**Kick-off: substation inspection robot**

Our utility customers send people into live high-voltage yards to read gauges and look for hot joints. They want a battery-driven wheeled robot that does these rounds outdoors, all year, and reports by radio. No guide wires or floor marks may be laid. We plan 100 a year.

**Duty**
- Patrol at 1 m/s, on ramps up to 15°. Trench covers jolt it: allow 3 g vertically.
- 24 V supply, 200 W average draw, 5 hours per charge.
- Zoom video and thermal images all round without rewinding, from 25° below level to 80° above. A half turn of the view takes at most 4 s.

**Size**
- At most 1.0 m long, 1.2 m high in any pose, and under 100 kg.
- It must pass a 700 mm gate, whatever way it is looking.

**Safety**
- It stops within 0.5 m from patrol speed on level ground, and before it touches anything in its way.
- It stands on a ramp without power. A dead robot can be pushed home.
- A person standing beside it, or an operator at a distance, can stop it.

**Docks (already ordered)**
- Three floating contacts press down on three strips, 24 mm apart, whose tops are 285 mm above the road. They need 30 mm of strip beyond the robot's rear. The strips end against an upright face of the dock.
- They deliver 10 A at 24 V. A full charge takes at most 8 hours. The robot docks by itself.

**Environment and service**
- IP55.
- One person changes the batteries in the yard, lifting no more than 10 kg at a time.

**Cost**
- Parts and assembly: €20,000 per robot.
- All tooling together: €60,000.

Processes and suppliers are open. Please come back with a layout, the load cases and a list of what still has to be tested.

## Design

## What the yard asks of the machine

I size at the 100 kg limit; my own mass estimate is 80 kg.

- **Ramp:** 100 × 9.81 × sin 15° × 0.15 m wheel radius = 38 N m. Rolling drag adds about 3 N m, so each of two driven wheels needs 20.5 N m.
- **Jolt:** half the robot on one wheel is 490 N, or 1,470 N at 3 g.
- **Energy:** 200 W × 5 h = 1,000 Wh. Two 24 V, 25 Ah modules hold 1,200 Wh. They weigh 7.5 kg each, where a single pack would break the 10 kg lifting limit.

## Five choices that fix the layout

| Choice | Taken | Rejected, and why |
|---|---|---|
| Running gear | Two driven wheels, two casters | Four driven wheels, skid steered: at a friction of 0.7, turning on the spot asks 0.7 × 245 N × 0.15 m / √2 = 18 N m per wheel, where the ramp asks 10. It also takes twice the drives |
| Tilt axis | Under the cameras, between two close cheeks | A fork through the cameras' middle needs little torque, but its arms must pass outside a head 400 mm wide |
| Pan and tilt drive | Worm sets | Planetary gears need a brake on each axis. A worm with a 4.2° lead angle holds by itself |
| Laser scanner | On a tower behind the head, looking rearward | On the nose it stands in the way when the cameras look down at what lies ahead |
| Body | Welded frame under a rotomoulded shell | An injection mould for a 780 mm shell would take the whole tooling allowance |

The robot patrols with its driven end first, except up steep ramps, and backs onto the dock, where the scanner looks. The scan plane is 781 mm high; the whip aerials end at 750 mm, below it.

The head's farthest corner swings 292 mm from the pan axis. The tower's back face stands 304 mm from that axis, so the head can turn endlessly.

## Torque: asked and given

| Axis | Asked | Given |
|---|---|---|
| Drive wheel | 20.5 N m | 22 rated, 40 peak (0.64 N m × 40, less about 14% gear loss) |
| Pan | about 4 N m: 2.8 from the tilted-up head on a ramp, 1 to accelerate | 0.125 × 50/15 × 0.95 × 60 × 0.40 = 9.5 N m |
| Tilt | 9.1 kg × 9.81 × about 0.10 m = 9 N m | 15 N m, from an 80:15 belt on the same worm set |
| Wiper | 2 N × 0.052 m × friction 1 = 0.1 N m | 0.4 N m |
| Charging slide | 1.5 N of weight on a ramp, plus a rubber lip | 150 N |

**Wheel bearings.** The gearbox carries no wheel load. A 20 mm axle runs in two NJ 204 roller bearings with centres 18 mm apart, and the tyre's middle is 25.5 mm outside the outer one. That bearing sees 490 × 43.5/18 = 1.18 kN, or 3.6 kN at 3 g. The axle bends with 490 × 25.5/785 = 16 N/mm², or 48 at 3 g. Standing across the ramp, a side force of at most 254 N at 150 mm radius adds 2.1 kN to the bearing and 49 N/mm² to the axle. A 3 g jolt there makes up to 3 × (1.18 + 2.1) = 9.8 kN, and 3 × (0.69 + 2.1) = 8.4 kN at the inner bearing. Ball bearings of this size, 6204, have a static rating of only about 6.5 kN; the rollers have about 22. Their inner rings' lips face the axle's collar, so that each bearing takes side force one way. The axle then sees 3 × (16 + 49) = 195 N/mm². Annealed stainless 303 may yield at 190, so the axle is of tempered 431, which yields at 600 or more.

**Pan bearings.** Two 32005 tapered rollers stand on a hollow 25 mm shaft. The tilted-up head loads them with 9.1 × 9.81 × 0.12 = 10.7 N m. At 3 g the shaft, with its 15 mm bore, sees 32,000/1,335 = 24 N/mm², of the 190 at which 303 may yield.

## Stopping, and what happens if it doesn't see

Spring brakes give 20 N m per wheel: 267 N on 80 kg, or 0.34 g. I estimate that the robot tips at 0.42 g over its drive wheels, so the brakes can't be much stronger. From 1.1 m/s with 0.15 s of delay it stops in 0.35 m.

Four ultrasonic sensors stop it at an echo within 0.6 m. An echo within 1.5 m has already slowed it to 0.2 m/s. On level ground the front bumper then needs 1.5 mm to open its switch, 6 mm for the brakes' delay and 6 mm to stop: 13.5 of its 15 mm at 80 kg. At 100 kg it needs all 15.

A latching lever on each brake frees the wheel for pushing.

## Making 100 a year

| Pieces | Material | Process, and what it asks |
|---|---|---|
| Frame plates | aluminium 5052 | Laser and brake; tabs and slots place them for welding. Head and tower seats are milled afterwards |
| Shell | PA6, 4 mm | Rotomoulded closed, opened on the router; no undercuts |
| Pan housing and cover, camera housing, wheels | A356 | Sand cast, then milled or turned; the housings need draft and one core each |
| Scanner hood, camera back, port bezel, sensor seats | PA12 | Sintered; no tool |
| Shafts, axles | stainless 303; axles 431, tempered | Turned; bearing journals ground |
| Worms | 42CrMo4 | Turned, hardened, polished |
| Bumper bars, cheeks, tower foot | aluminium 6061 | Milled |
| Gaskets | closed-cell foam, EPDM | Laser cut |

PA6 swells with moisture. The shell's roof therefore rests on the frame, and its M5 side screws pass 12 mm holes. A swell of about 0.7%, usual in open air, is 4.8 mm over the 690 mm between the end screws, or 2.4 mm each way, and 2.9 mm down the 414 mm from the pan base's seat to the lowest screws, at the nose. Together that is 3.8 mm. Holes of 8.5 mm would allow 1.75 mm; these allow 3.5 mm, under 20 mm washers that still cover them. That is 0.3 mm short, so the nose's holes and washers must grow, and the first shell is to be measured wet. The side hatches need 1.6 mm: 7.5 mm holes would allow 1.25 mm, so theirs are 8.4 mm and allow 1.7 mm, under screw heads of 12 mm.

Cost also decides that pan and tilt share worm, carrier, servo and wheel. Gearmotors, casters, batteries, cameras, scanner and safety relay are bought.

## Wires through two turning joints

A slip ring sits under the pan base. Two 5 mm leads, network and supply, run unbroken from it up the hollow pan shaft, through the 12 mm bore of the tilt shaft and into the camera housing. Head drive power goes to a board in the pan body. The tower's three leads part at sealed couplers in its foot. Its two stop buttons share the drop sensor's coupler through forked leads: four cores and three, on eight poles.

The charging poles are dead until the dock presses two switches.

## Building it and getting back in

1. Weld the frame and mill its seats. Add bumpers, drives, casters, charging slide and electronics.
2. Equip the shell and lower it over the frame.
3. Slide the service plate in through the end hatch and the batteries, level, through a side hatch. They come out the same way. The 270 mm plate passes a 290 mm window.
4. Build up the tower. Add the pan-tilt unit, assembled on a bench, then the head, wheels and hatches.

## Check against the brief

| Target | Verdict |
|---|---|
| Length 1.0 m | Met: 879 mm |
| Height 1.2 m | Met: the sunshade's front edge peaks at 757 + 275 = 1,032 mm |
| 700 mm gate | Met: 522 mm over the tyres, 584 mm for the head's full swing |
| Under 100 kg | About 80 kg estimated; weigh the first unit |
| 1 m/s | Met by the drives: 1.1 m/s. Missed down steep ramps, where it must go slower to stop in time, as below |
| 15° ramp | Torque met: 22 N m, where 100 kg asks 20.5 and the estimated 80 kg 16.4. Grip to be tested: with the casters downhill the tyres need a friction of about 0.53, or 0.64 once backing has swung the casters round, which a wet road may not give. The controller therefore turns it round at the foot, so that it climbs and stands with its drive end downhill, where about 0.31 is enough, and starts it gently |
| 3 g | On level ground met by calculation at axle, wheel bearings and pan shaft; across a ramp met by calculation at axle and wheel bearings, with 195 of 600 N/mm² and 9.8 of 22 kN; jolts there and the rest to be tested |
| 24 V, 200 W, 5 h | Met by calculation: 1,200 Wh gives 6 h, and 5 h until the batteries have lost a sixth. Frost to be tested |
| View | Missed straight to the rear: the tower hides from the zoom camera what lies more than about 6° below level, so the robot has to turn; the buyer must say whether that will do. Elsewhere met: endless pan, −30° to +90°. A half turn takes 3 s plus under 0.3 s of run-up, with 6.7 N m to spare for at most 9.1 kg × (0.292 m)² = 0.8 kg m²: met |
| Image quality | To be tested on real gauges and joints |
| No guide wires or marks, radio | Scanner and radio are fitted; finding its way and radio range to be tested in a real yard |
| Stop in 0.5 m | Met by calculation: 0.35 m at 80 kg, 0.39 m at 100 kg |
| Stop before touching | Missed for things too low or thin for the ultrasonic sensors. They meet the bumper at patrol speed, which its stroke can't absorb. Nothing watches for low things beside the robot as it turns, and no ultrasonic sensor looks ahead when it climbs a ramp casters first. Safety laser scanners must watch low down all round; their height, price, what passes under their beam and how they tell the foot of a ramp from an obstacle are to be worked out. Down a 15° ramp the slope takes 254 N of the brakes' 267 N at 100 kg: even with 20 N of drag a stop takes 2 m, where the first echo comes at 1.5 m. A lower speed downhill is to be worked out and put to the buyer |
| Stand on a ramp | Brakes: met, with 20 N m per wheel where 100 kg asks 19. Grip: to be tested, as above |
| Push when dead | Missed: it can be pushed once a hatch is off and both levers are latched, but then it can run off down a ramp. A grip that the pusher must keep pressed has to replace the latches; how it works both brakes from outside the shell is to be worked out. The effort is to be tested |
| Stop by hand | Met: the two buttons on the leading face are 182 mm above the road, too low for a standing person, so two more sit on the sides of the tower at 640 mm, where 600 mm is the usual least height. The remote stop covers distance |
| Dock | Met: strips at 285 mm, reaching 42 mm past the bumper. Self-docking to be tested |
| 8 h charge | Not shown until the buyer gives the docks' charging voltage: a 24 V LiFePO4 battery needs about 29 V, and the model has no step-up converter. If the docks give only 24 V, one must be added and the time worked out anew. With 10 A at that voltage, 50 Ah / 10 A = 5 h, or 6.3 h with about 2 A drawn by computer and radio, which stay on, plus the final taper. LiFePO4 cells mustn't be charged below 0 °C, so in frost a 50 W heater in each battery warms them first, on the dock's current. From −20 to 5 °C they take 15 kg × 1 kJ/kg K × 25 K = 375 kJ, about 1 h at 100 W. That makes 7.3 h before taper and heat losses, so the charging time in frost is to be tested, and also whether the dock feeds a battery whose thermistor reads cold |
| IP55 | To be tested: spray the first robot, and leak-test every camera housing |
| All year, in live yards | Not shown: how warm batteries and computer get in the closed shell in summer sun is to be worked out. Radio, sensors and safety relay are to be tested in the yard's fields |
| Battery change | Met: 7.5 kg lifts |
| €20,000 and €60,000 | Not costed: quotes for parts, assembly and tools are needed before release. Served by the rotomoulded shell, sand castings, sintered covers and shared worm sets |

One more compromise: the battery isolator is behind the right hatch, which has to come off first. A key switch outside turns the batteries off.

Open points, not yet in the model that follows:

- These hold up its release: low scanners, brake grip, downhill speed, wider shell holes, heat in the shell, quotes.
- This needs the buyer's answer before release: rear view, downhill speed, dock voltage.

design.py (build123d, millimetres) builds the pieces and their assembly, and ends with product, the parts list, where each made piece names the folder of its shop programs. Its other words: bodies: what moves as one, the first standing still; joins: how the copies of a body hold; joints: a tree, each at 0 in the pose drawn; stops: copies that meet at the end of a range; couples: gears, screws, belts and cables; followers: pushed along until they touch; rolls: how it runs on the floor; springs: their two ends; cables: drawn only; order: each copy with the way it comes from, and how far; show: about six seconds of the product at work; along: threaded on before the wire is fixed; yearly: how many are made in a year; spec: the ratings, loads, sizes and flows of such a product; drives: what moves each axis; tools: tool points with their payload; unit: two parts of one bought reducer or screw. Part 1 of 7:

FILE: design.py
"""Wheeled substation inspection robot: two driven wheels, two casters, a pan-tilt camera head and a scanner tower."""

import functools
import math

from build123d import *


# In the robot's own frame x runs from the drive axle (the nose) toward the caster end (the tail), and its left side is -y.
ROBOT = Rot(0, 0, -90)
ADD, CUT, KEEP = Mode.ADD, Mode.SUBTRACT, Mode.INTERSECT
SIDES = (1, -1)
CLEAR = {3: 3.4, 4: 4.5, 5: 5.5, 6: 6.6, 8: 9}  # clearance holes to ISO 273
PITCH = {3: 0.5, 4: 0.7, 5: 0.8, 6: 1, 8: 1.25, 12: 1.75}
WASHER, WIDE_WASHER, BONDED_SEAL = (6.4, 12, 1.6), (5.3, 20, 1.5), {4: (4.5, 7, 1), 5: (5.7, 10, 1), 6: (6.7, 11, 1)}  # ISO 7089 M6, penny washer M5
SINK = 2.24  # head of ISO 10642, in diameters
PILOT, TAPPING_CLEAR = 2.8, 3.9  # for 3.5 mm screws that cut their thread in plastic
LEAD_IN, DRAFT = 0.5, 1.1
FIT = 0.012  # on the diameter: the interference of a bearing ring (k5, K6), the play of a hub (g6)


def polar(radius, count, start=0, centre=(0, 0)):
    """Points evenly spaced on a circle."""
    turns = [math.radians(start + 360 * k / count) for k in range(count)]
    return [(centre[0] + radius * math.cos(a), centre[1] + radius * math.sin(a)) for a in turns]


def grid(dx, dy, centre=(0, 0)):
    """The four corners of a rectangular pattern."""
    return [(centre[0] + s * dx / 2, centre[1] + t * dy / 2) for s in SIDES for t in SIDES]


def oblong(u0, u1, v0, v1, radius=0):
    return [(u0, v0, radius), (u1, v0, radius), (u1, v1, radius), (u0, v1, radius)]


def both_halves(half):
    """A symmetric outline from the corners of its right half."""
    return half + [(-u, *rest) for u, *rest in half[::-1] if u]


# Shell
WALL, BODY_HALF, BODY_EDGE = 4, 203, 23
MOULDED_WALL = WALL + 0.05  # the inner skin forms freely and comes out full
MOULDED_HALF = BODY_HALF - MOULDED_WALL
NOSE_X, TAIL_X, DECK_Z, KNEE_Z, KNEE_R, BROW_X = -244, 538, 527, 282, 70, -86
SKIRT_Z, SKIRT_HIGH_Z, SKIRT_STEP_X, MOULD_FLOOR_Z = 150, 178, 293, 140
BODY_SIDE = [(NOSE_X, MOULD_FLOOR_Z, 0), (TAIL_X, MOULD_FLOOR_Z, 0), (TAIL_X, 329, 30), (292, DECK_Z, 45), (BROW_X, DECK_Z, 36), (NOSE_X, KNEE_Z, KNEE_R)]
STEP_Z, STEP_EDGE, STEP_BLEND = 496, 11, 5
STEP_ROWS = [(322, 527, 166), (STEP_Z, 495, 155)]  # height, end, half width
PAN_X, COLLAR_Z, COLLAR_FOOT_R, COLLAR_TOP_R, COLLAR_EDGE, COLLAR_BLEND, COLLAR_HOLE = 60, 592, 128, 117, 24, 14, 104
AXLE_Z, ARCH_R, FENDER_Y, FENDER_ROOT_R, FENDER_LIP_R, FENDER_EDGE, FENDER_BLEND = 150, 156, 256, 178, 167, 9, 14
LAMP_AT, LAMP_Z, LAMP_TOE_Z, LAMP_D, LAMP_SPIGOT, LEAD_HOLE = (-72, -144), 538, 511, 46, 16, 8
WHIP_AT, WHIP_HOLE = [(371, s * 134) for s in SIDES], 12.5
GRILLE_AT, GRILLE_R, GRILLE_SLOTS, GRILLE_PITCH, GRILLE_SLOT = (-8, 413), 54, 10, 10.5, 4.5
SPEAKER_RIM = (GRILLE_R - 2, GRILLE_R + 4)
SHELL_SCREWS, SHELL_HOLE = [(490, 194), (224, 194), (-200, 174)], 12  # oversize: the roof rests on the frame, and the walls grow from it
ROD_AT, ROD_Z, ROD_SCREWS, ROD_LEAD = (-186, 218), 268, [(-204, 236), (-190, 222)], (-186, 245)
MARK_D, MARK_Y, MARK_NOSE_Z, MARK_TAIL_Z, MARK_DEEP = 42, 157, 182, 239, 1
STOP_HOLE = 32

# Hatches
HATCH_T, HATCH_GAP, HATCH_HOLE, HATCH_INSERT, HATCH_SHOULDER = 3, 1.2, 8.4, 5, 5
LEDGE, LEDGE_LUG, LEDGE_LAP, LEDGE_T, LEDGE_DEEP = 17, 20, 13, 6, WALL + 0.15  # bonded frames behind the hatches
GASKET_T, GASKET_BAND, GASKET_EYE, HATCH_OUT = 3, (7, 15), 18, HATCH_SHOULDER - LEDGE_DEEP  # foam, squeezed to 2
BOND_T, END_BOND_W, END_GASKET_T = 1, 10, 4  # a thick elastic bond lets the shell swell past the speakers and the drive-end frame
BOND_DEEP = MOULDED_WALL + BOND_T  # that frame's inserts are set to a stop and stand proud, level with those of the side frames
SIDE_HATCH = [(66, 378, 30), (250, 226, 25), (510, 226, 20), (510, 317, 25), (279, 502, 35), (66, 502, 20)]
SIDE_HATCH_SCREWS = [(86, 482), (266, 482), (490, 308), (490, 247), (258, 246), (89, 384)]
SLOPE = math.degrees(math.atan2(BROW_X - NOSE_X, DECK_Z - KNEE_Z))
SLOPE_FACE = Plane((NOSE_X, 0, KNEE_Z), x_dir=(0, -1, 0), z_dir=(-math.cos(math.radians(SLOPE)), 0, math.sin(math.radians(SLOPE))))
NOSE_FACE = Plane((NOSE_X, 0, 0), x_dir=(0, -1, 0), z_dir=(-1, 0, 0))
HATCH_FACE, HATCH_Y = SLOPE_FACE.offset(HATCH_OUT), BODY_HALF + HATCH_OUT
END_HATCH_HALF, END_HATCH_LOW, END_HATCH_TOP, END_HATCH_R = 162, 221, 252, 16  # the top is measured up the slope
END_HATCH_UPPER, END_HATCH_LOWER = [(s * 144, 232) for s in SIDES], [(s * 144, 240) for s in SIDES]
SONAR_AT, SENSOR_HOLE, SENSOR_L = [(s * 116, up) for s in SIDES for up in (46, 206)], 18.5, 36
SENSOR_SEAT_D, SENSOR_SEAT_L, SENSOR_LEAN = 28, 10.5, Rot(SLOPE, 0, 0)  # slanted seats aim the ultrasonic sensors level
GRIP_W, GRIP_H, GRIP_RIM, SIDE_GRIP_AT, END_GRIP_AT = 100, 48, 3, (178, 447), (0, 184)
PORT_Z, PORT_W, PORT_H, BEZEL_W, BEZEL_H, BEZEL_T = 265, 80, 44, 204, 108, 8
BEZEL_SCREWS, BEZEL_FLOOR = grid(190, 94, (0, PORT_Z)), 5
FITTINGS_AT, FITTING_THREAD, FITTING_L = [(s * 66, PORT_Z) for s in SIDES], 16, 24  # a capped charging socket, and a key switch

# Bumpers
BUMPER_HALF, BUMPER_H, BUMPER_WEB, BUMPER_DEEP, BUMPER_TIP, BUMPER_EDGE = 221, 32, 38, 82, 15, 3
BUMPER_TAIL, BUMPER_NOSE = (582, 170), (-297, 116)  # outer face, underside
HOOP_HALF, HOOP_BAR, HOOP_T, HOOP_TAIL_H, HOOP_NOSE_H, HOOP_FOOT = 126, 16, 20, 135, 83, 6
# Each bumper slides on two shoulder screws against springs and trips a switch at either end; pairs of sizes are for tail and nose
# The switch opens after 1.5 mm and the brakes fall 0.03 s later: the tail stops 0.05 m/s within 3.4 mm, the nose 0.2 m/s within 13.5 mm.
BUMPER_TRAVEL, BUMPER_GAP, GUIDE_D, GUIDE_L, GUIDE_THREAD = (5, 15), (20, 29), 10, 120, 13  # ISO 7379 with M8
STAY_Y, STAY_UP, STAY_D, STAY_BORE, STAY_THREAD, STAY_THREAD_L, STAY_TAIL, STAY_FLATS = 65, 9, 20, 10.5, 16, 12, 14.7, (17, 7)
# The two bushes of a stay stand 90 to 100 apart, so that friction takes less than half of a push on the hoop's top or the bar's end.
GUIDE_BUSH, BUSH_SEAT, BUSH_SUNK, GUIDE_SEAL = (GUIDE_D + 0.04, 12.03, 10), 12, 0.3, (GUIDE_D, 14, 3)  # ISO 3547
STAY_SEAL, TRIP_SEAL = (16.2, STAY_D, 1.5), (12, 18, 1.5)  # at the nose, where stays and switches pass the tub's wall
SPRING_WIRE, SPRING_D, SPRING_COILS, SPRING_FREE = 2, 25, 3, (27, 36)
TRIP_Y, TRIP_L, TRIP_OUT = 171, 36, max(BUMPER_TRAVEL) + 1
TRIP_WAYS = [(476, s * TRIP_Y) for s in SIDES]

# Drive wheels; stations along the axle count outward from WHEEL_Y
WHEEL_Y, TYRE_R, RIM_R, RIM_SEAT_R, RIM_BACK_R, RIM_INNER_R = 200, 150, 114, 106, 109, 101
RIM_Z, RIM_SEAT_Z, HUB_Z, SPOKE_BACK, HUB_R, CAP_SEAT = (4, 57), (8, 51), (24, 46), 34, 45, 76
SPOKES, SPOKE_ROOT, SPOKE_TIP, TREAD_BLOCKS, TYRE_BOND = 5, 31, 44, 56, 0.03
SPOKE_FLUTE, FLUTE_DEEP, VALVE_Z, VALVE_HOLE = [(50, -11, 3), (94, -15, 3), (94, 15, 3), (50, 11, 3)], 1.5, 24, 8
CASTER_X, CASTER_Y, CASTER_H, CASTER_R, CASTER_W, CASTER_TRAIL, CASTER_BOLTS = 452, 122, 190, 75, 38, 38, grid(80, 60)

# Scanner tower
FOOT_GAP, FOOT_LIP, FOOT_TOP, FOOT_X, FOOT_HALF, FOOT_TAPER = 2, 4, 526, (352, 480), 95, 6
TOWER_HALF, LEG_T, TOWER_BACK_X, TOWER_BACK_T, TOWER_FRONT_X, TOWER_FRONT_T = 73, 8, 364, 5, 444, 3
LEG = [(TOWER_BACK_X, FOOT_TOP), (465, FOOT_TOP), (465, 738, 20), (433, 807, 14), (371, 807, 3), (371, 723, 6), (TOWER_BACK_X, 704, 6)]
LEG_BOLTS, LEG_SCREWS, LEG_FEET = [(382, 785), (382, 710)], [*grid(18, 36, (391, 602)), (382, 567)], (382, 448)
TOWER_STOP_AT = (419, 640)  # a stop button on either leg, for a person who stands beside the robot
TOWER_PANEL, PANEL_BOND_T = oblong(-54, 54, FOOT_TOP + 2, 640, 7), 0.5  # its elastic bond lets the panel grow on the metal
BACK_SCREWS, BACK_BAND, BACK_SLIT = grid(122, 114, (0, 749)), 42, 3
HOOD_X, HOOD_CENTRE, HOOD_WALL, CHIN_Z, HOOD_Z, CAP_Z, TOWER_Z = 395, 455, 3, 664, 712, 815, 843
SLOT_X, SCAN_Z, SLOT_H, CHIN_X, CHIN_SLOPE, DROP_SENSOR_AT = 446, 781, 54, 464, 30, (48, 0)
CHIN_FACE = Plane((CHIN_X, 0, CHIN_Z), x_dir=(math.cos(math.radians(CHIN_SLOPE)), 0, math.sin(math.radians(CHIN_SLOPE))),
                  z_dir=(math.sin(math.radians(CHIN_SLOPE)), 0, -math.cos(math.radians(CHIN_SLOPE))))
SEAT_RIM = 4  # tower and pan base stand in recesses of the frame, whose rims carry the shell against the gaskets
TOWER_SEAT_Z, TOWER_SPIGOT, TOWER_BOLTS, TOWER_WAY = STEP_Z - MOULDED_WALL - SEAT_RIM, oblong(370, 462, -64, 64, 10), grid(50, 106, (405, 0)), (416, 0)
TOWER_SOCKETS, UPSTAND, UPSTAND_Z = [(TOWER_WAY[0], y) for y in (24, 0, -24)], oblong(402, 430, -39, 39, 12), FOOT_TOP + 8
COUPLER_THREAD, COUPLER_L, COUPLER_HEAD, COUPLER_NOSE, PLUG_D, PLUG_L = 16, 16, 4, 10, 15, 42  # M12 connectors to IEC 61076-2-101
HOOD_SCREWS, SCANNER_SCREWS, SCANNER_X, SCANNER_Z = grid(126, 30, (0, 750)), grid(70, 28, (0, 726)), 454, 698

# Pan body, about the pan axis
PAN_POSE, TILT_POSE, TILT_RANGE = 77, 16, (-30, 90)
BASE_NUT_Z, PLINTH_Z, NECK_Z, PLINTH_D, NECK_D, BASE_BOLTS = 597, 605, 621, 120, 60, polar(42, 4, 45)
# An O-ring between the cone of the shaft's collar and a low gland on the neck keeps rain out of the keyway
NECK_RING, GLAND_BORE, GLAND_D, GLAND_Z, GLAND_LEAD_IN = (28, 2), 32.2, 36, NECK_Z + 2.5, (0.4, 0.8)
BASE_SEAT_Z, BASE_PILOT, BASE_SPIGOT, DOWEL, DOWEL_AT = COLLAR_Z - MOULDED_WALL - SEAT_RIM, 100, 99.95, (6, 12), (42, 0)
PAN_Z, PAN_HALF, PAN_WALL, PAN_EDGE, COVER_WALL, TILT_X, TILT_Z = 634, 74, 5, 8, 4, 21, 757
PAN_KNEE, PAN_BROW, PAN_BEVEL, PAN_CROWN = (-76, 720), (-23, 822), (62, 55), 1
PAN_SIDE = [(PAN_KNEE[0], PAN_Z, 10), (68, PAN_Z, 12), (87, 688, 30), (87, PAN_BROW[1], 64), (*PAN_BROW, 52), (*PAN_KNEE, 14)]
LABEL_Z, LABEL_ROWS = 690, [(-1, 46, 25), (8, 40, 16)]  # boss for the rating plate: height off the cover, half width, half height
SEAM_X, SEAM_LEAN, SEAM_GAP, COVER_GRIP, COVER_SCREWS = -58, 21, 0.8, 5, grid(128, 148, (0, 96))
SEAM = Plane((SEAM_X, 0, PAN_Z), x_dir=(0, -1, 0), z_dir=(-math.cos(math.radians(SEAM_LEAN)), 0, math.sin(math.radians(SEAM_LEAN))))
COVER_FACE = Plane((PAN_KNEE[0], 0, PAN_KNEE[1]), x_dir=(0, -1, 0), z_dir=(PAN_KNEE[1] - PAN_BROW[1], 0, PAN_BROW[0] - PAN_KNEE[0]))
HEAD_BOARD, HEAD_BOARD_HOLES, HEAD_BOARD_UP, HEAD_BOARD_LIFT = (110, 56), grid(103, 34, (0, -7)), 150, 12
HEAD_BOARD_AT, BOARD_POSTS = SEAM.location * Pos(0, HEAD_BOARD_UP, HEAD_BOARD_LIFT), [(u, HEAD_BOARD_UP + v) for u, v in HEAD_BOARD_HOLES]
HEAD_PLUGS = {"supply": (0, -21), "pan servo": (-26, -21), "tilt servo": (26, -21), "pan reader": (-49, -7), "tilt reader": (14, 23)}

# Worm sets, alike for pan and tilt
MODULE, TEETH, WORM_PITCH_D, PRESSURE, BACKLASH = 1.25, 60, 17, 20, 0.07
WORM_LEAD, CENTRES = math.pi * MODULE, (MODULE * TEETH + WORM_PITCH_D) / 2
WORM_HALF, WORM_NECK, WORM_SHOULDER, WORM_TAIL, WORM_UP = 11, 12, 26, 52, 20
GEAR_FACE, GEAR_HUB, GEAR_SPIGOT, RING_D = 12, 5, 1, (40, 52)
CARRIER_SEAT, CARRIER_HALF, CARRIER_H, CARRIER_SCREWS = 24, 14.5, 34, [(s * 12, -5) for s in SIDES]
SHAFT_D, SHAFT_BORE, PAN_BORE, SHAFT_COLLAR, SOCKET_FLATS, SLEEVE_L = 25, 12, 15, 30, 22, 11
SHAFT_R, SHAFT_FLATS = SHAFT_D / 2, SOCKET_FLATS - 0.08
TAPER_D, TAPER_W, CUP_W, CUP_SPACER, CUP_SHOULDER, CAGE_ROOM, CUP_LEAD_IN = 47, 15, 11.5, 2, 42, 44, 1  # 32005 tapered roller bearing, with its abutments
PAN_CONE_Z, TILT_CUP_Y, CAP_SCREWS = PAN_Z + 1, 52, polar(28.5, 4, 45)
PAN_SEAT_Z, CUP_SEAT, CUP_SPACER_D = PAN_CONE_Z + TAPER_W + CUP_SPACER + CUP_W, TAPER_D - FIT, (CUP_SHOULDER, TAPER_D - 0.1)
STOP_R, STOP_AT, STOP_OVER, STOP_DEEP, STOP_PIN, STOP_SEAT = 34, -48, 1, 2.6, (4, 8, 14), 7.8
TILT_SHIM, WORM_SHIM, SOCKET_GAP, CARRIER_WELL = (25.1, 35, 0.5), (16, 21.9, 0.3), 0.3, (11.5, 6)
TILT_CUPS = (TILT_CUP_Y, TILT_CUP_Y - TILT_SHIM[2])  # the left one makes room for the shim

# Head, about the tilt axis
CHEEK_Y, CHEEK_T, CHEEK_SOCKET, CRADLE_Z, HEAD_Z, CRADLE_HALF = 78, 14, 5, 72, 82, 52
CHEEK_EDGE, CHEEK_COVER_H, BOLT_NOTCH = 1.5, 20, (9, 5.5)
SOCKET_HALF, SOCKET_R = 13, 7  # the end of the seal's sleeve covers a cheek's socket all round
CHEEK = both_halves([(15, -110, 10), (30, -94, 12), (32, 4, 60), (CRADLE_HALF, 68, 10), (CRADLE_HALF, HEAD_Z - 0.2)])
HUB_SCREWS, CRADLE_BOLTS, TAIL_HOLES, CHEEK_COVER_SCREW = polar(9.25, 6), [(s * 35, 77) for s in SIDES], [(5, -50), (5, -94)], (9, 28)
HEAD_FRONT, HEAD_BACK, HEAD_HALF, HEAD_CROWN, HEAD_WALL, HEAD_FACE_T, ROOF_SLOPE, ROOF_R = -130, 150, 114, 216, 4, 7, 12, 300
HEAD_WIDEST, ROOF_FALL, HEAD_EDGE = -66, 3, 7
REAR_CROWN = HEAD_CROWN - (HEAD_BACK - HEAD_WIDEST) * math.tan(math.radians(ROOF_FALL))
HEAD_ROWS = [(HEAD_FRONT, 102, 89, 213), (HEAD_WIDEST, HEAD_HALF, HEAD_Z, HEAD_CROWN), (HEAD_BACK, HEAD_HALF, HEAD_Z, REAR_CROWN)]  # x, half width, underside, crown
BACK_GASKET_T, BACK_GAP, BACK_PAD = 2, 1.3, 7  # pads round the screws set the foam's squeeze
BACK_WELL = 8.5  # the screws' wells are open to the sloping sides, so that no thin lip is left
BACK_ROWS = [(HEAD_BACK + BACK_GAP, HEAD_HALF, HEAD_Z, REAR_CROWN), (174, 106, 110, REAR_CROWN - 4)]
WINDOW_Z, WINDOW_HALF, WINDOW_RISE, WINDOW_SILL, GLASS_T, MASK_T = 140, 89, 59, 101, 3, 0.5
APERTURES = [((52, 137), 54), ((-52, 137), 54), ((0, 168), 30)]
WIPER_Z, WIPER_SHAFT, WIPER_SEAL, WIPER_L, WIPER_HUB, WIPER_SWEEP, BLADE_X = 109, 5, 10, 84, 10, 180, 20
LEAF_T, LEAF_W, LEAF_KNEE, LEAF_DIP, LEAF_SET, LEAF_SCREWS = 0.4, 8, 22, 5, 5, [(8.5, 0), (15, 0)]  # free, it dips LEAF_SET degrees more
POD_Y, POD_Z, POD_R, POD_X, POD_BEZEL_T, POD_GLASS, POD_BEZEL_SCREWS = 160, 135, 39, (-46, 80), 11, 52, polar(31.5, 4, 45)
POD_CAP_T, POD_CAP_EDGE = 6, 4
FLANGE_HALF, PAD_Y, POD_GAP = 34, HEAD_HALF + 1.5, 2  # a pod stands on a milled pad, on foam that is squeezed to the gap
POD_PAD = oblong(*POD_X, POD_Z - FLANGE_HALF, POD_Z + FLANGE_HALF, 4)
TEST_PORT, TEST_PORT_Y, TEST_PORT_D = (-82, 177), 109.5, 9  # a screw in each side closes the port for the leak test
SHADE_T, SHADE_GAP, SHADE_SCREWS = 1.5, 3, [(-48, 177), (128, 165)]
SHADE_SIDE = [(-158, 240), (-158, 213), (-96, 195), (-60, 171), (92, 171), (108, 159), (168, 159), (152, 240)]
SHADE_FACE = Plane(Pos(HEAD_WIDEST, 0, HEAD_CROWN) * Rot(0, ROOF_FALL, 0) * Pos(0, 0, -HEAD_CROWN) * Plane.YZ.location)
SLED_Z, SLED_T, RAIL_Y, SLED_SCREWS = 96, 4, 45, [(x, s * y) for x, y in ((-84, 45), (-84, 78), (120, 45)) for s in SIDES]
RAIL_W, RAIL_BOSS, RIB_L = 10, 12, 30  # a cross rib and the rails lead the melt to their bosses
CRADLE_SCREWS, POD_SCREWS, POD_LEAD, POD_MODULE_L = grid(56, 2 * RAIL_Y), grid(76, 40, (10, POD_Z)), (66, POD_Z + 4), 70
RIB_SCREWS, ROOF_SCREWS = grid(206, 38, (0, 146)), [(s * 38, 194.5) for s in SIDES]
RAIL_END_SCREWS = [(s * RAIL_Y, 91) for s in SIDES]
HEAD_BACK_SCREWS = RIB_SCREWS + ROOF_SCREWS + RAIL_END_SCREWS
VOICE_HOLES = [(-112 + 5 * k, s * 92) for k in range(6) for s in SIDES]
HEAD_WAY, HEAD_WAY_D, HEAD_LEAD_D, HEAD_LEADS_X = (-8, 100), 16, 5, (-2.8, 2.8)  # the way passes an M8 plug beside the other lead

# Welded frame
FRAME_HALF, PLATE, SEAT_PLATE, FLOOR_T, FLOOR_Z, FLOOR_X = 190, 5, 8, 4, 104, (-230, 325)
INNER_HALF, FLOOR_TOP, FRAME_END = FRAME_HALF - PLATE, FLOOR_Z + FLOOR_T, BUMPER_TAIL[0] - BUMPER_WEB - BUMPER_GAP[0]
WEB_TAB, DECK_TABS, TAB_PLAY = (294, 314), [(345, 375), (435, 465)], 0.1  # tabs in slots place the plates for welding
PEDESTAL_X, PEDESTAL_HALF, TOWER_WEB_Y, SHELF_Z = (PAN_X - 55, PAN_X + 50), 58, 70, 229
ISOLATOR_AT, ISOLATOR_Y, PANEL_THREAD, SWITCH_L = (360, 275), 145, 22, 38  # the isolator stands just behind the right hatch
TRAY_Z, TRAY_T, TRAY_X, TRAY_WAY_D, TRAY_WAYS = 206, 4, (FLOOR_X[0] + FLOOR_T, 100), 34, [(-45, 0), (-45, 125), (-45, -125)]
SERVICE_Z, SERVICE_END, SERVICE_HALF, SERVICE_LAP = TRAY_Z + TRAY_T, -66, 135, 14
SERVICE_SCREWS = [(x + SERVICE_LAP / 2, s * 80) for x in (TRAY_X[0], SERVICE_END) for s in SIDES]
BRACE_Z, BRACE_X, BRACE_TIES = 468, (PEDESTAL_X[1] + PLATE, 385), (170, 285)
BREATHERS_AT, BREATHER_THREAD = [(-205, 36), (70, 0), (285, 0)], 12  # they end flush with the floor, and drain it
KERB_FACE = Plane((-200, 0, FLOOR_Z), x_dir=(0, 1, 0), z_dir=(0, 0, -1))  # from here a sensor watches the road 267 ahead of the drive wheels
SKIRT_SEAL_R, SKIRT_SEAL_W, SKIRT_SEAL_Z, SKIRT_SQUEEZE = 189, 10, (197, 201), 2  # its underside at nose and tail

# Drive units, measured outward from the gearbox's face
GEARBOX_Y, SPIGOT_D, FLANGE_D, BARREL_D, FLANGE_Z, BARREL_Z = 178, 82, 112, 58, (12, 20), 44
GEARBOX_SCREWS, FLANGE_SCREWS, MOTOR_SQUARE, GEARBOX_PILOT = polar(35, 4, 45), polar(49, 4), 60, (50, 3)  # 60 mm servo flange
AXLE_BEARING, AXLE_BEARINGS_Z, AXLE_SEAL, AXLE_STUB = (20, 47, 14), (3, 21), (25, 35, 7), (18, -29)  # NJ 204
FLANGE_RING, FLANGE_GROOVE = (85, 2), (2.8, 1.5)  # an O-ring in the flange's face seals on the side plate; the groove's width and depth
AXLE_SHOULDER, AXLE_HUB_Z, AXLE_END = AXLE_BEARINGS_Z[1] + AXLE_BEARING[2], [WHEEL_Y - GEARBOX_Y + z for z in HUB_Z], 80
GEARBOX_L, MOTOR_L, BRAKE_L, ENCODER_L, GEAR_RATIO = 70, 70, 20, 13, 40
BRAKE_R, BRAKE_Y, RELEASE_THREAD = MOTOR_SQUARE / 2 - 1, GEARBOX_Y - GEARBOX_L - MOTOR_L - BRAKE_L / 2, 8
KEY, WHEEL_KEY, STUB_KEY = (6, 14, 3.5), (6, 20, 3.5), (6, 25, 3.5)  # DIN 6885 A: width, length, depth in the shaft
WHEEL_KEY_Z, STUB_KEY_Z, AXLE_WASHER = 56.3, -14, (13.5, 44, 4)  # DIN 440 R
AXLE_NUT = (12, 21, 7.6)  # GUK M12 x 1

# Battery and electronics, each as length, width, height, count of sockets, and place
BATTERY, BATTERY_X, BATTERY_BOLT_Y = (175, 330, 90), 212, 175  # one of two stacked modules, which pass a side hatch singly
BATTERY_PAD, BATTERY_PAD_Y, FENCE_T = (170, 60, 3), 120, 8
BATTERY_Z = FLOOR_TOP + BATTERY_PAD[2]
BATTERY_TOP = BATTERY_Z + 2 * BATTERY[2]
DRIVER, DRIVERS_AT = (118, 76, 34, 5), [(-135, s * 113) for s in SIDES]
CONTACTOR, CONTACTORS_AT, INERTIAL, INERTIAL_AT = (56, 46, 54, 5), [(-135, s * 30) for s in SIDES], (40, 40, 22, 1), (-71, 0)
COMPUTER, COMPUTER_AT, RADIO, RADIO_AT = (112, 150, 56, 17), (-138, -58), (86, 110, 34, 3), (40, -115)
NETWORK, NETWORK_AT, FUSES, FUSES_AT = (80, 100, 28, 5), (40, 115), (56, 100, 36, 9), (58, 0)
SAFETY, SAFETY_FACE = (70, 76, 30, 16), Plane((PEDESTAL_X[0], 0, 458), x_dir=(0, 1, 0), z_dir=(-1, 0, 0))
POWER_BOARD, POWER_BOARD_HOLES, POWER_BOARD_AT, BOARD_T, BOARD_LIFT, EAR, EAR_T = (120, 90), grid(110, 80), (-138, 78), 1.6, 8, 12, 2
POWER_PLUGS = {"supply": (53, -27), "head": (53, -12), "scanner": (53, 1), "hub": (53, 14), "push rod": (53, 27),
               "computer": (-42, -38), "control": (-22, -38), "lamp": (0, -38), "stop": (28, -38)}

# Charging slide
SLIDE_TRAVEL, RAIL_X, RAIL_SCREWS, CARRIAGE_X = 100, (375, 523.5), [(391 + 40 * k, 0) for k in range(4)], 402  # MGN15
CARRIAGE_SCREWS, CONTACT_X, CONTACT_HALF, CONTACT_Z = grid(20, 25, (CARRIAGE_X, 0)), (378, 530), 38, (245, 285)
ROD_AXIS_Z, PUSH_SEAT_X, PUSH_EYE_X, EYE_T = 268, 320, 467, 8
POLE, POLES_AT, POLE_HOLES, LUG_TURNS, LUG_T, LUG_L = (44, 12, 3), [(502, y) for y in (-24, 0, 24)], [(-14, 0), (14, 0)], (0, -45, 0), 0.8, 12
POLE_BOSS, POLE_WASHER = (8, 3.5), (3.2, 7, 0.6)  # the boss passes the lid, and a conical washer keeps the lug pressed on it
LID_X, LID_Z, LID_SCREWS, DUCT_END, DUCT_HALF = 422, CONTACT_Z[1] - 6, grid(40, 66, (450, 0)), 497, 28
POLE_SCREWS, DOCK_SWITCHES = [(x + u, y) for u, _ in POLE_HOLES for x, y in POLES_AT], [(s * 12, 270) for s in SIDES]
HOME_SWITCH, HOME_SWITCH_AT, PORT_COLLAR_T, PORT_SEAL_T, PORT_LIP, PORT_GRIP = (20, 12, 26, 0), (366, 28), 8, 1, 4, 0.3

# Small drives and the head's equipment
WORM_BEARING, PLATE_T, PLATE_SCREWS, BRACKET_T, BRACKET_SCREWS = (8, 22, 7), 3, [(-11, 9), (11, 9), (11, 30)], 2, [(s * 29, -11) for s in SIDES]  # 608
LUG_END, READER_SCREWS = WORM_SHOULDER + WORM_BEARING[2], [(s * 9, -14.5) for s in SIDES]
SERVO_AT, SERVO_D, SERVO_L, SERVO_PILOT, SERVO_SHAFT, SERVO_SCREWS = (-8, 61), 42, 52, 22, 5, polar(16, 2)
WORM_TEETH, SERVO_TEETH, BELT_PITCH, BELT_W, PULLEY_START, PULLEY_L, PULLEY_SCREW_Z = (50, 80), 15, 2, 6, 38.5, 14, 11.3  # GT2 pulleys, for pan and tilt
GEAR_Z, TILT_GEAR_Y, BASE_KEY_Z, GEAR_KEY_Z, LOCK_NUT_H = PAN_CONE_Z + 2 * TAPER_W + CUP_SPACER, TILT_CUP_Y - SLEEVE_L, 610, 8, 10.5
GEAR_L, TILT_SHAFT_HALF = GEAR_HUB + GEAR_FACE + GEAR_SPIGOT, CHEEK_Y + CHEEK_SOCKET
SLIP_FLANGE, SLIP_BODY, SLIP_RING_SCREWS, SLIP_SOCKETS = (61, 3), (40, 50), polar(27, 3, 60), polar(11, 4, 45)
TUBE_D, TUBE_Z, TUBE_NOTCH, DOG_LIFT, DOG_T, DOG_R = (12, 14), (BASE_SEAT_Z + 1, 701), 3, 4, 2, 9.8  # the tube that turns the slip ring's rotor
SLED_TOP, OPTICS_X = SLED_Z + SLED_T, HEAD_FRONT + HEAD_FACE_T + 2
ZOOM_FEET, SPOT_FEET, WIDE_FEET = [(20, 37), (20, 67)], [(-48, -37), (-48, -67)], [(-32, 8), (-32, -8)]
WIPER_X, WIPER_PILOT, WIPER_SCREWS = HEAD_FRONT + HEAD_FACE_T, 2, [(s * 9, WIPER_Z - 6) for s in SIDES]  # the motor's pilot shares the seal's bore
VIDEO, VIDEO_AT, HEATER, HEATER_AT, MICROPHONE_AT = (60, 100, 30, 10), (72, 14), (40, 40, 26, 1), (30, -58), (-60, -91)
VOICE_HOLE, HEAD_FLOOR, SLED_WELL = 2.5, HEAD_Z + HEAD_WALL, SLED_Z - 7
FLAT, CABLE_SLOT, CABLE_SLOT_Z, WIPER_LIFT, SOCKET_H, BATTERY_SOCKETS = 0.5, (10, 34, 10), 14, 3, 5, [(-55, -40), (55, -40)]


# ---------------------------------------------------------------- features


def at_x(x):
    """A plane across x that is drawn in (y, z) and looks toward +x."""
    return Plane.YZ.offset(x)


def at_y(y):
    """A plane across y that is drawn in (x, z) and looks toward -y."""
    return Plane.XZ.offset(-y)


def at_z(z):
    return Plane.XY.offset(z)


def inset(corners, by, least=3):
    """A convex, counter-clockwise outline moved inward."""
    moved = []
    for before, here, after in zip(corners[-1:] + corners, corners, corners[1:] + corners):
        a, b = (Vector(*here[:2]) - Vector(*before[:2])).normalized(), (Vector(*after[:2]) - Vector(*here[:2])).normalized()
        way = Vector(-a.Y - b.Y, a.X + b.X) * (by / (1 + a.dot(b)))
        moved.append((here[0] + way.X, here[1] + way.Y, here[2] and max(here[2] - by, least)))
    return moved


def outline(corners, plane=Plane.XY):
    """A sketch through corners (u, v) or (u, v, radius)."""
    if sum(a[0] * b[1] - a[1] * b[0] for a, b in zip(corners, corners[1:] + corners)) < 0:
        corners = corners[::-1]
    with BuildSketch(plane) as sketch:
        Polygon(*[c[:2] for c in corners], align=None)
        for u, v, radius in (c for c in corners if len(c) > 2 and c[2]):
            fillet(sketch.vertices().sort_by_distance((u, v, 0))[0], radius)
    return sketch.sketch


def rounds(plane, points, d, length, mode=ADD):
    """Round bosses that stand on a plane; a negative length goes behind it."""
    with BuildSketch(plane) as sketch:
        with Locations(*points):
            Circle(d / 2)
    extrude(sketch.sketch, length, dir=plane.z_dir, mode=mode)


def holes(plane, points, d, depth):
    rounds(plane, points, d, depth, CUT)


def sunk_holes(places, size, depth):
    """Holes for countersunk screws at these places."""
    with Locations(*places):
        CounterSinkHole(CLEAR[size] / 2, SINK * size / 2, depth, 90)


def lead_ins(places, d, size):
    """Chamfers at the mouths of bores."""
    with Locations(*places):
        Cone(d / 2 - size, d / 2 + size, 2 * size, align=(Align.CENTER, Align.CENTER, Align.MAX), mode=CUT)


def disc(d, z0, z1, mode=ADD):
    rounds(at_z(z0), [(0, 0)], d, z1 - z0, mode)


def block(x0, x1, y0, y1, z0, z1, radius=0, mode=ADD):
    extrude(outline(oblong(x0, x1, y0, y1, radius), at_z(z0)), z1 - z0, mode=mode)


def turned(profile, mode=ADD):
    """A profile of (radius, z) revolved about z."""
    revolve(outline(profile, Plane.XZ), Axis.Z, mode=mode)


def creases(part):
    """The sharp edges of a part."""
    faces = {}
    for face in part.faces():
        for edge in face.edges():
            faces.setdefault(edge, []).append(face)
    return ShapeList(e for e, f in faces.items() if len(f) == 2 and f[0].normal_at(e @ 0.5).dot(f[1].normal_at(e @ 0.5)) < 0.98)


def channel(line, t):
    """The section of a sheet of thickness t that is folded to a U; line is its outside, counter-clockwise."""
    a, b, c, d = inset([(*line[0], 0), *line[1:3], (*line[3], 0)], t, 0)
    leg = (Vector(*line[0]) - Vector(*line[1][:2])).normalized() * t
    return [*line, (d[0] + leg.X, d[1] + leg.Y), c, b, (a[0] + leg.X, a[1] + leg.Y)]


def ring(bore, d, length):
    with BuildPart() as part:
        disc(d, 0, length)
        disc(bore, 0, length, CUT)
    return part.part


def on(plane, points):
    """Places on a plane, with z along its normal."""
    return [plane.location * Pos(*p) for p in points]


def under(plane, points):
    """Places on a plane, with z against its normal."""
    return [place * Rot(180, 0, 0) for place in on(plane, points)]


# ---------------------------------------------------------------- shell and hatches


def arch(radius, low, plane):
    with BuildSketch(plane) as sketch:
        with BuildLine():
            ThreePointArc((radius, AXLE_Z), (0, AXLE_Z + radius), (-radius, AXLE_Z))
            Polyline((-radius, AXLE_Z), (-radius, low), (radius, low), (radius, AXLE_Z))
        make_face()
    return sketch.sketch


def tower_step(t):
    with BuildPart() as step:
        loft([outline(oblong(250, end - t, t - half, half - t), at_z(z - t)) for z, end, half in STEP_ROWS], ruled=True)
        fillet([e for e in step.edges() if e.center().X > 251 and e.center().Z > STEP_ROWS[0][0]], STEP_EDGE - t)
    return step.part


def end_hatch_line(margin, depth):
    """The drive-end hatch seen from the side, at a depth under the skin."""
    top = SLOPE_FACE.from_local_coords((0, END_HATCH_TOP + margin, -depth))
    knee = KNEE_Z - depth * math.tan(math.radians(SLOPE / 2))
    return [(NOSE_X + depth, END_HATCH_LOW - margin), (NOSE_X + depth, knee, KNEE_R - depth), (top.X, top.Z)]


def end_hatch_zone(margin, outer, inner):
    """The drive-end hatch's outline, grown by margin, between two depths under the skin."""
    half = END_HATCH_HALF + margin
    with BuildPart() as zone:
        extrude(outline(end_hatch_line(margin, outer) + end_hatch_line(margin, inner)[::-1], at_y(half)), 2 * half)
        fillet([e for e in zone.edges() if abs(e.length - (inner - outer)) < 1e-4], max(END_HATCH_R + margin, 6))
    return zone.part


@functools.cache
def shell_body(t=0):
    """The closed body as it leaves the mould; with t, the room inside a wall of that thickness."""
    floor = MOULD_FLOOR_Z + t
    with BuildPart() as body:
        def seams():
            return [e for e in creases(body.part) if e.center().Z > floor + 1]

        extrude(outline(inset(BODY_SIDE, t), at_y(BODY_HALF - t)), 2 * (BODY_HALF - t))
        fillet(seams(), BODY_EDGE - t)
        add(tower_step(t))
        fillet(seams(), STEP_BLEND + t)
        collar = [(0, DECK_Z - 12), (COLLAR_FOOT_R + 2 - t, DECK_Z - 12), (COLLAR_TOP_R - 0.85 * t, COLLAR_Z - t, COLLAR_EDGE - t), (0, COLLAR_Z - t)]
        revolve(outline(collar, Plane.XZ.shift_origin((PAN_X, 0, 0))), Axis((PAN_X, 0, 0), (0, 0, 1)))
        fillet(seams(), COLLAR_BLEND + t)
        for s in SIDES:
            loft([arch(FENDER_ROOT_R - t, floor, at_y(s * (BODY_HALF - t))), arch(FENDER_LIP_R - t, floor, at_y(s * (FENDER_Y - t)))], ruled=True)
        fillet([e for e in seams() if abs(e.center().Y) > BODY_HALF + 1], FENDER_EDGE - t)
        fillet(seams(), FENDER_BLEND + t)
    return body.part


def grille(plane):
    with BuildSketch(plane) as sketch:
        for k in range(GRILLE_SLOTS):
            up = (k - (GRILLE_SLOTS - 1) / 2) * GRILLE_PITCH
            with Locations((GRILLE_AT[0], GRILLE_AT[1] + up)):
                SlotOverall(2 * math.sqrt(GRILLE_R**2 - up**2), GRILLE_SLOT)
    return sketch.sketch


SKIRT_CUT = [(NOSE_X - 20, 100), (TAIL_X + 20, 100), (TAIL_X + 20, SKIRT_HIGH_Z), (SKIRT_STEP_X, SKIRT_HIGH_Z, 16), (SKIRT_STEP_X, SKIRT_Z), (NOSE_X - 20, SKIRT_Z)]
END_OPENING = oblong(-END_HATCH_HALF - HATCH_GAP, END_HATCH_HALF + HATCH_GAP, END_HATCH_LOW - HATCH_GAP, end_hatch_line(HATCH_GAP, 0)[2][1], END_HATCH_R)
TAIL_OPENINGS = [oblong(-PORT_W / 2, PORT_W / 2, PORT_Z - PORT_H / 2, PORT_Z + PORT_H / 2, 4),
                 *[oblong(s * y - half, s * y + half, 165, top, 6) for y, half, top in ((STAY_Y, 15, 196), (TRIP_Y, 9, 189)) for s in SIDES]]
TAIL_MARKS, NOSE_MARKS = ([(s * MARK_Y, z) for s in SIDES] for z in (MARK_TAIL_Z, MARK_NOSE_Z))


def make_shell():
    with BuildPart() as openings:
        for s in SIDES:
            outside = at_y(s * (BODY_HALF + 1))
            extrude(outline(inset(SIDE_HATCH, -HATCH_GAP), outside), s * 10)
            extrude(grille(outside), s * 10)
            rounds(outside, SHELL_SCREWS, SHELL_HOLE, s * 10)
        rounds(at_y(BODY_HALF + 1), ROD_SCREWS, TAPPING_CLEAR, 10)
        rounds(at_y(BODY_HALF + 1), [ROD_LEAD], LEAD_HOLE, 10)
        rounds(at_z(COLLAR_Z + 1), [(PAN_X, 0)], COLLAR_HOLE, -10)
        rounds(at_z(DECK_Z + 1), [LAMP_AT], LEAD_HOLE, -10)
        rounds(at_z(STEP_Z + 1), WHIP_AT, WHIP_HOLE, -10)
        extrude(outline(inset(TOWER_SPIGOT, -2), at_z(STEP_Z + 1)), -10)
        extrude(outline(END_OPENING, at_x(NOSE_X - 1)), BROW_X - NOSE_X)
        for corners in TAIL_OPENINGS:
            extrude(outline(corners, at_x(TAIL_X + 1)), -10)
        rounds(at_x(TAIL_X - MARK_DEEP), TAIL_MARKS, MARK_D, 2)  # seats for reflectors
        rounds(at_x(NOSE_X + MARK_DEEP), NOSE_MARKS, MARK_D, -2)
        rounds(at_x(NOSE_X), NOSE_MARKS, STOP_HOLE, 10)
        rounds(at_x(TAIL_X + 1), BEZEL_SCREWS, PILOT, -10)
        rounds(at_x(TAIL_X + 1), FITTINGS_AT, FITTING_THREAD + 0.5, -10)
    with BuildPart() as shell:
        add(shell_body())
        add(shell_body(WALL), mode=CUT)
        extrude(outline(SKIRT_CUT, at_y(FENDER_Y + 5)), 2 * FENDER_Y + 10, mode=CUT)
        for s in SIDES:
            extrude(arch(ARCH_R, MOULD_FLOOR_Z, at_y(s * (FENDER_Y + 1))), s * 10, dir=(0, -1, 0), mode=CUT)
        add(openings.part, mode=CUT)
    return shell.part


def grip_outline(centre, margin):
    return inset(oblong(centre[0] - GRIP_W / 2, centre[0] + GRIP_W / 2, centre[1] - GRIP_H / 2, centre[1] + GRIP_H / 2, 3), -margin, 1)


def make_side_hatch():
    with BuildPart() as hatch:
        extrude(outline(SIDE_HATCH), HATCH_T)
        extrude(outline(grip_outline(SIDE_GRIP_AT, 0.4)), HATCH_T, mode=CUT)
        holes(Plane.XY, SIDE_HATCH_SCREWS, HATCH_HOLE, HATCH_T)  # wide, so that the shell can grow under it
    return hatch.part


def side_hatch_frame(side):
    """It laps the shell all round, and follows its rounded edge along deck and tail."""
    face = at_y(side * (BODY_HALF - LEDGE_DEEP))
    with BuildPart() as room:
        extrude(outline(inset(BODY_SIDE, LEDGE_DEEP), face), side * BODY_EDGE)
        fillet(room.edges().group_by(Axis.Y)[-(side > 0)], BODY_EDGE - LEDGE_DEEP)
    with BuildSketch(face) as window:
        add(outline(inset(SIDE_HATCH, LEDGE, 8)))
        with Locations(*SIDE_HATCH_SCREWS):
            Circle(LEDGE_LUG / 2, mode=CUT)
        offset(amount=-3)
        offset(amount=3)
    with BuildPart() as frame:
        extrude(outline(inset(SIDE_HATCH, -LEDGE_LAP), face), side * LEDGE_T)
        extrude(window.sketch, side * LEDGE_T, dir=face.z_dir, mode=CUT)
        holes(face, SIDE_HATCH_SCREWS, HATCH_INSERT, side * LEDGE_T)
        add(room.part, mode=KEEP)
    return frame.part


def make_right_hatch_frame():
    return side_hatch_frame(1)


def make_left_hatch_frame():
    return side_hatch_frame(-1)


def make_side_hatch_gasket():
    with BuildPart() as gasket:
        extrude(outline(inset(SIDE_HATCH, GASKET_BAND[0])), GASKET_T)
        extrude(outline(inset(SIDE_HATCH, GASKET_BAND[1], 8)), GASKET_T, mode=CUT)
        rounds(Plane.XY, SIDE_HATCH_SCREWS, GASKET_EYE, GASKET_T)
        holes(Plane.XY, SIDE_HATCH_SCREWS, HATCH_HOLE, GASKET_T)
    return gasket.part


def end_hatch_holes(d):
    holes(SLOPE_FACE.offset(HATCH_OUT), END_HATCH_UPPER, d, -14)
    holes(NOSE_FACE.offset(HATCH_OUT), END_HATCH_LOWER, d, -14)


def end_hatch_window(margin, lug):
    """The opening in a frame or gasket, with a lug left at each screw."""
    with BuildPart() as window:
        add(end_hatch_zone(-margin, 0, 12))
        end_hatch_holes(lug)
    return window.part


def sensor_slots(face, points, t):
    """For sensors that pass a wall of thickness t at a slant."""
    shift = t * math.tan(math.radians(SLOPE))
    with BuildSketch(face) as slots:
        with Locations(*[(u, v + shift / 2) for u, v in points]):
            SlotOverall(SENSOR_HOLE / math.cos(math.radians(SLOPE)) + shift, SENSOR_HOLE, rotation=90)
    extrude(slots.sketch, -t, dir=face.z_dir, mode=CUT)


def make_sensor_seat():
    """One lies on each side of the wall, and the sensor's nut clamps the pair."""
    top = Plane(SENSOR_LEAN).offset(SENSOR_SEAT_L)
    with BuildPart() as seat:
        rounds(top, [(0, 0)], SENSOR_SEAT_D, -2 * SENSOR_SEAT_L)
        holes(top, [(0, 0)], SENSOR_HOLE, -2 * SENSOR_SEAT_L)
        split(bisect_by=Plane.XY, keep=Keep.TOP)
    return seat.part


def make_end_hatch():
    with BuildPart() as hatch:
        add(end_hatch_zone(0, -HATCH_OUT, HATCH_T - HATCH_OUT))
        extrude(outline(grip_outline(END_GRIP_AT, 0.4), HATCH_FACE), -HATCH_T, mode=CUT)
        sensor_slots(HATCH_FACE, SONAR_AT, HATCH_T)
        end_hatch_holes(HATCH_HOLE)
    return hatch.part


def make_end_hatch_frame():
    with BuildPart() as frame:
        add(end_hatch_zone(LEDGE_LAP, BOND_DEEP, BOND_DEEP + LEDGE_T))
        add(end_hatch_window(LEDGE, LEDGE_LUG), mode=CUT)
        end_hatch_holes(HATCH_INSERT)
    return frame.part


def make_end_frame_bond():
    with BuildPart() as bond:
        add(end_hatch_zone(LEDGE_LAP, MOULDED_WALL, BOND_DEEP))
        add(end_hatch_zone(LEDGE_LAP - END_BOND_W, 0, BOND_DEEP + LEDGE_T), mode=CUT)
    return bond.part


def make_end_hatch_gasket():
    with BuildPart() as gasket:
        add(end_hatch_zone(-GASKET_BAND[0], BOND_DEEP - END_GASKET_T, BOND_DEEP))
        add(end_hatch_window(GASKET_BAND[1], GASKET_EYE), mode=CUT)
        end_hatch_holes(HATCH_HOLE)
    return gasket.part

def make_grip_cup():
    deep, wall = 16, 2
    with BuildPart() as cup:
        extrude(outline(grip_outline((0, 0), 0)), -deep)
        extrude(outline(grip_outline((0, 0), GRIP_RIM), at_z(-HATCH_T)), -1)
        block(wall - GRIP_W / 2, GRIP_W / 2 - wall, wall - GRIP_H / 2, GRIP_H / 2 - wall, wall - deep, -HATCH_T, 2, CUT)
        block(wall - GRIP_W / 2, GRIP_W / 2 - wall, wall - GRIP_H / 2, 1, -HATCH_T, 0, 2, CUT)
    return cup.part


def make_port_bezel():
    with BuildPart() as bezel:
        block(-BEZEL_W / 2, BEZEL_W / 2, PORT_Z - BEZEL_H / 2, PORT_Z + BEZEL_H / 2, 0, BEZEL_T, 6)
        block(14 - BEZEL_W / 2, BEZEL_W / 2 - 14, PORT_Z - BEZEL_H / 2 + 6, PORT_Z + BEZEL_H / 2 - 6, BEZEL_FLOOR, BEZEL_T, 4, CUT)
        fillet(bezel.edges().group_by(Axis.Z)[-1], 1.5)
        extrude(outline(TAIL_OPENINGS[0]), BEZEL_T, mode=CUT)
        holes(Plane.XY, FITTINGS_AT, FITTING_THREAD + 0.5, BEZEL_T)
        for y, z in FITTINGS_AT:
            block(y - 2.5, y + 2.5, z + 14, z + 42, BEZEL_FLOOR, BEZEL_T - 1, 2)
        holes(Plane.XY, BEZEL_SCREWS, TAPPING_CLEAR, BEZEL_T)
        holes(at_z(BEZEL_FLOOR), BEZEL_SCREWS, 7.5, BEZEL_T)
    return bezel.part


def make_lamp_plinth():
    # A piece of its own, since it would lock the shell in its mould
    with BuildPart() as plinth:
        with Locations((*LAMP_AT, LAMP_Z)):
            Cone(LAMP_D / 2 + 5, LAMP_D / 2 + 1.5, 32, align=(Align.CENTER, Align.CENTER, Align.MAX))
        extrude(outline(inset(BODY_SIDE, -0.1), at_y(0)), BODY_HALF, mode=CUT)
        split(bisect_by=at_z(LAMP_TOE_Z), keep=Keep.TOP)  # a blunt toe on the slope
        holes(at_z(LAMP_Z), [LAMP_AT], LAMP_SPIGOT + 0.3, -32)
    return plinth.part


def make_aerial_bracket():
    with BuildPart() as bracket:
        extrude(outline([(-174, 208), (-174, ROD_Z), (-197, ROD_Z), (-219, 240), (-219, 208)], at_y(BODY_HALF)), -28)
        fillet([e for e in bracket.edges() if e.center().Y > BODY_HALF + 1], 3)
        revolve(outline([(0, BODY_HALF), (FENDER_ROOT_R + 13, BODY_HALF), (FENDER_ROOT_R - 1, BODY_HALF + 14), (0, BODY_HALF + 14)], at_z(AXLE_Z)),
                Axis((0, 0, AXLE_Z), (0, 1, 0)), mode=CUT)
        holes(at_z(ROD_Z), [ROD_AT], 9, -20)  # for an M8 heat-set insert
        holes(at_y(BODY_HALF), [ROD_LEAD], 14, -20)
        holes(at_y(BODY_HALF), ROD_SCREWS, PILOT, -11)
    return bracket.part


# ---------------------------------------------------------------- bumpers and wheels

BUMPER_END = [(BUMPER_HALF, 0, 26), (BUMPER_HALF, -BUMPER_DEEP, 4), (BUMPER_HALF - BUMPER_TIP, -BUMPER_DEEP, 4), (BUMPER_HALF - BUMPER_TIP, -BUMPER_WEB, 24)]
BUMPER_PLAN = [(x, y, r) for y, x, r in both_halves(BUMPER_END)]
STAYS, TRIPS = ([(s * y, STAY_UP) for s in SIDES] for y in (STAY_Y, TRIP_Y))


def make_bumper_bar():
    with BuildPart() as bar:
        extrude(outline(BUMPER_PLAN), BUMPER_H)
        fillet(bar.edges().group_by(Axis.Z)[-1], BUMPER_EDGE)
        holes(at_x(-BUMPER_WEB), STAYS, 8, GUIDE_THREAD + 2)
    return bar.part


def hoop_outline(height):
    """With its feet run on downward, so that the rounded edges end square on the bumper."""
    inner, toe = HOOP_HALF - HOOP_BAR, HOOP_FOOT + BUMPER_EDGE + 1
    return both_halves([(HOOP_HALF, height, 14), (HOOP_HALF, 4, HOOP_FOOT), (HOOP_HALF + toe, 4), (HOOP_HALF + toe, -toe),
                        (inner - toe, -toe), (inner - toe, 4), (inner, 4, HOOP_FOOT), (inner, height - HOOP_BAR, 8)])


def hoop(height):
    with BuildPart() as bow:
        extrude(outline(hoop_outline(height)), HOOP_T)
        fillet(bow.edges().filter_by(Axis.Z, reverse=True), BUMPER_EDGE)
        split(bisect_by=Plane.XZ, keep=Keep.BOTTOM)
    return bow.part


def make_tail_hoop():
    return hoop(HOOP_TAIL_H)


def make_nose_hoop():
    return hoop(HOOP_NOSE_H)


def spoke_gap(plane):
    """The opening between two spokes."""
    def flank(side, radius, width):
        return tuple(Vector(radius, -side * width / 2).rotate(Axis.Z, side * 180 / SPOKES))[:2]

    with BuildSketch(plane) as gap:
        Polygon(flank(-1, HUB_R - 8, SPOKE_ROOT), flank(-1, RIM_R, SPOKE_TIP), (1.5 * RIM_R, 0), flank(1, RIM_R, SPOKE_TIP), flank(1, HUB_R - 8, SPOKE_ROOT), align=None)
        Circle(RIM_INNER_R - 1.5, mode=KEEP)
        Circle(HUB_R + 1, mode=CUT)
        fillet([v for v in gap.vertices() if abs(v.Y) > 1], 4)
    return gap.sketch


def spoke_gaps():
    with BuildPart() as gap:
        extrude(spoke_gap(at_z(SPOKE_BACK - 1)), 28, taper=-1.5)
    return [gap.part.rotate(Axis.Z, 360 * k / SPOKES) for k in range(SPOKES)]


WHEEL_DISH = [(RIM_INNER_R + 3, RIM_Z[1]), (RIM_INNER_R, 48, 3), (84, 43, 40), (HUB_R, RIM_Z[1])]


def spoke_flutes():
    """A shallow flute leaves a rib along each edge of a spoke."""
    floor = [(r, z - FLUTE_DEEP, *rest) for r, z, *rest in WHEEL_DISH]
    with BuildPart() as flutes:
        for k in range(SPOKES):
            extrude(outline(SPOKE_FLUTE, at_z(SPOKE_BACK + 6).rotated((0, 0, 360 * (k + 0.5) / SPOKES))), 20, taper=-3)
        turned([*floor, (HUB_R, RIM_Z[1] + 2), (floor[0][0], RIM_Z[1] + 2)], KEEP)
    return list(flutes.solids())


def keyway(width, bore, z0, z1):
    """A hub's keyway to DIN 6885, toward +x."""
    block(0, bore / 2 + width / 2 - 0.2, -width / 2, width / 2, z0, z1, mode=CUT)
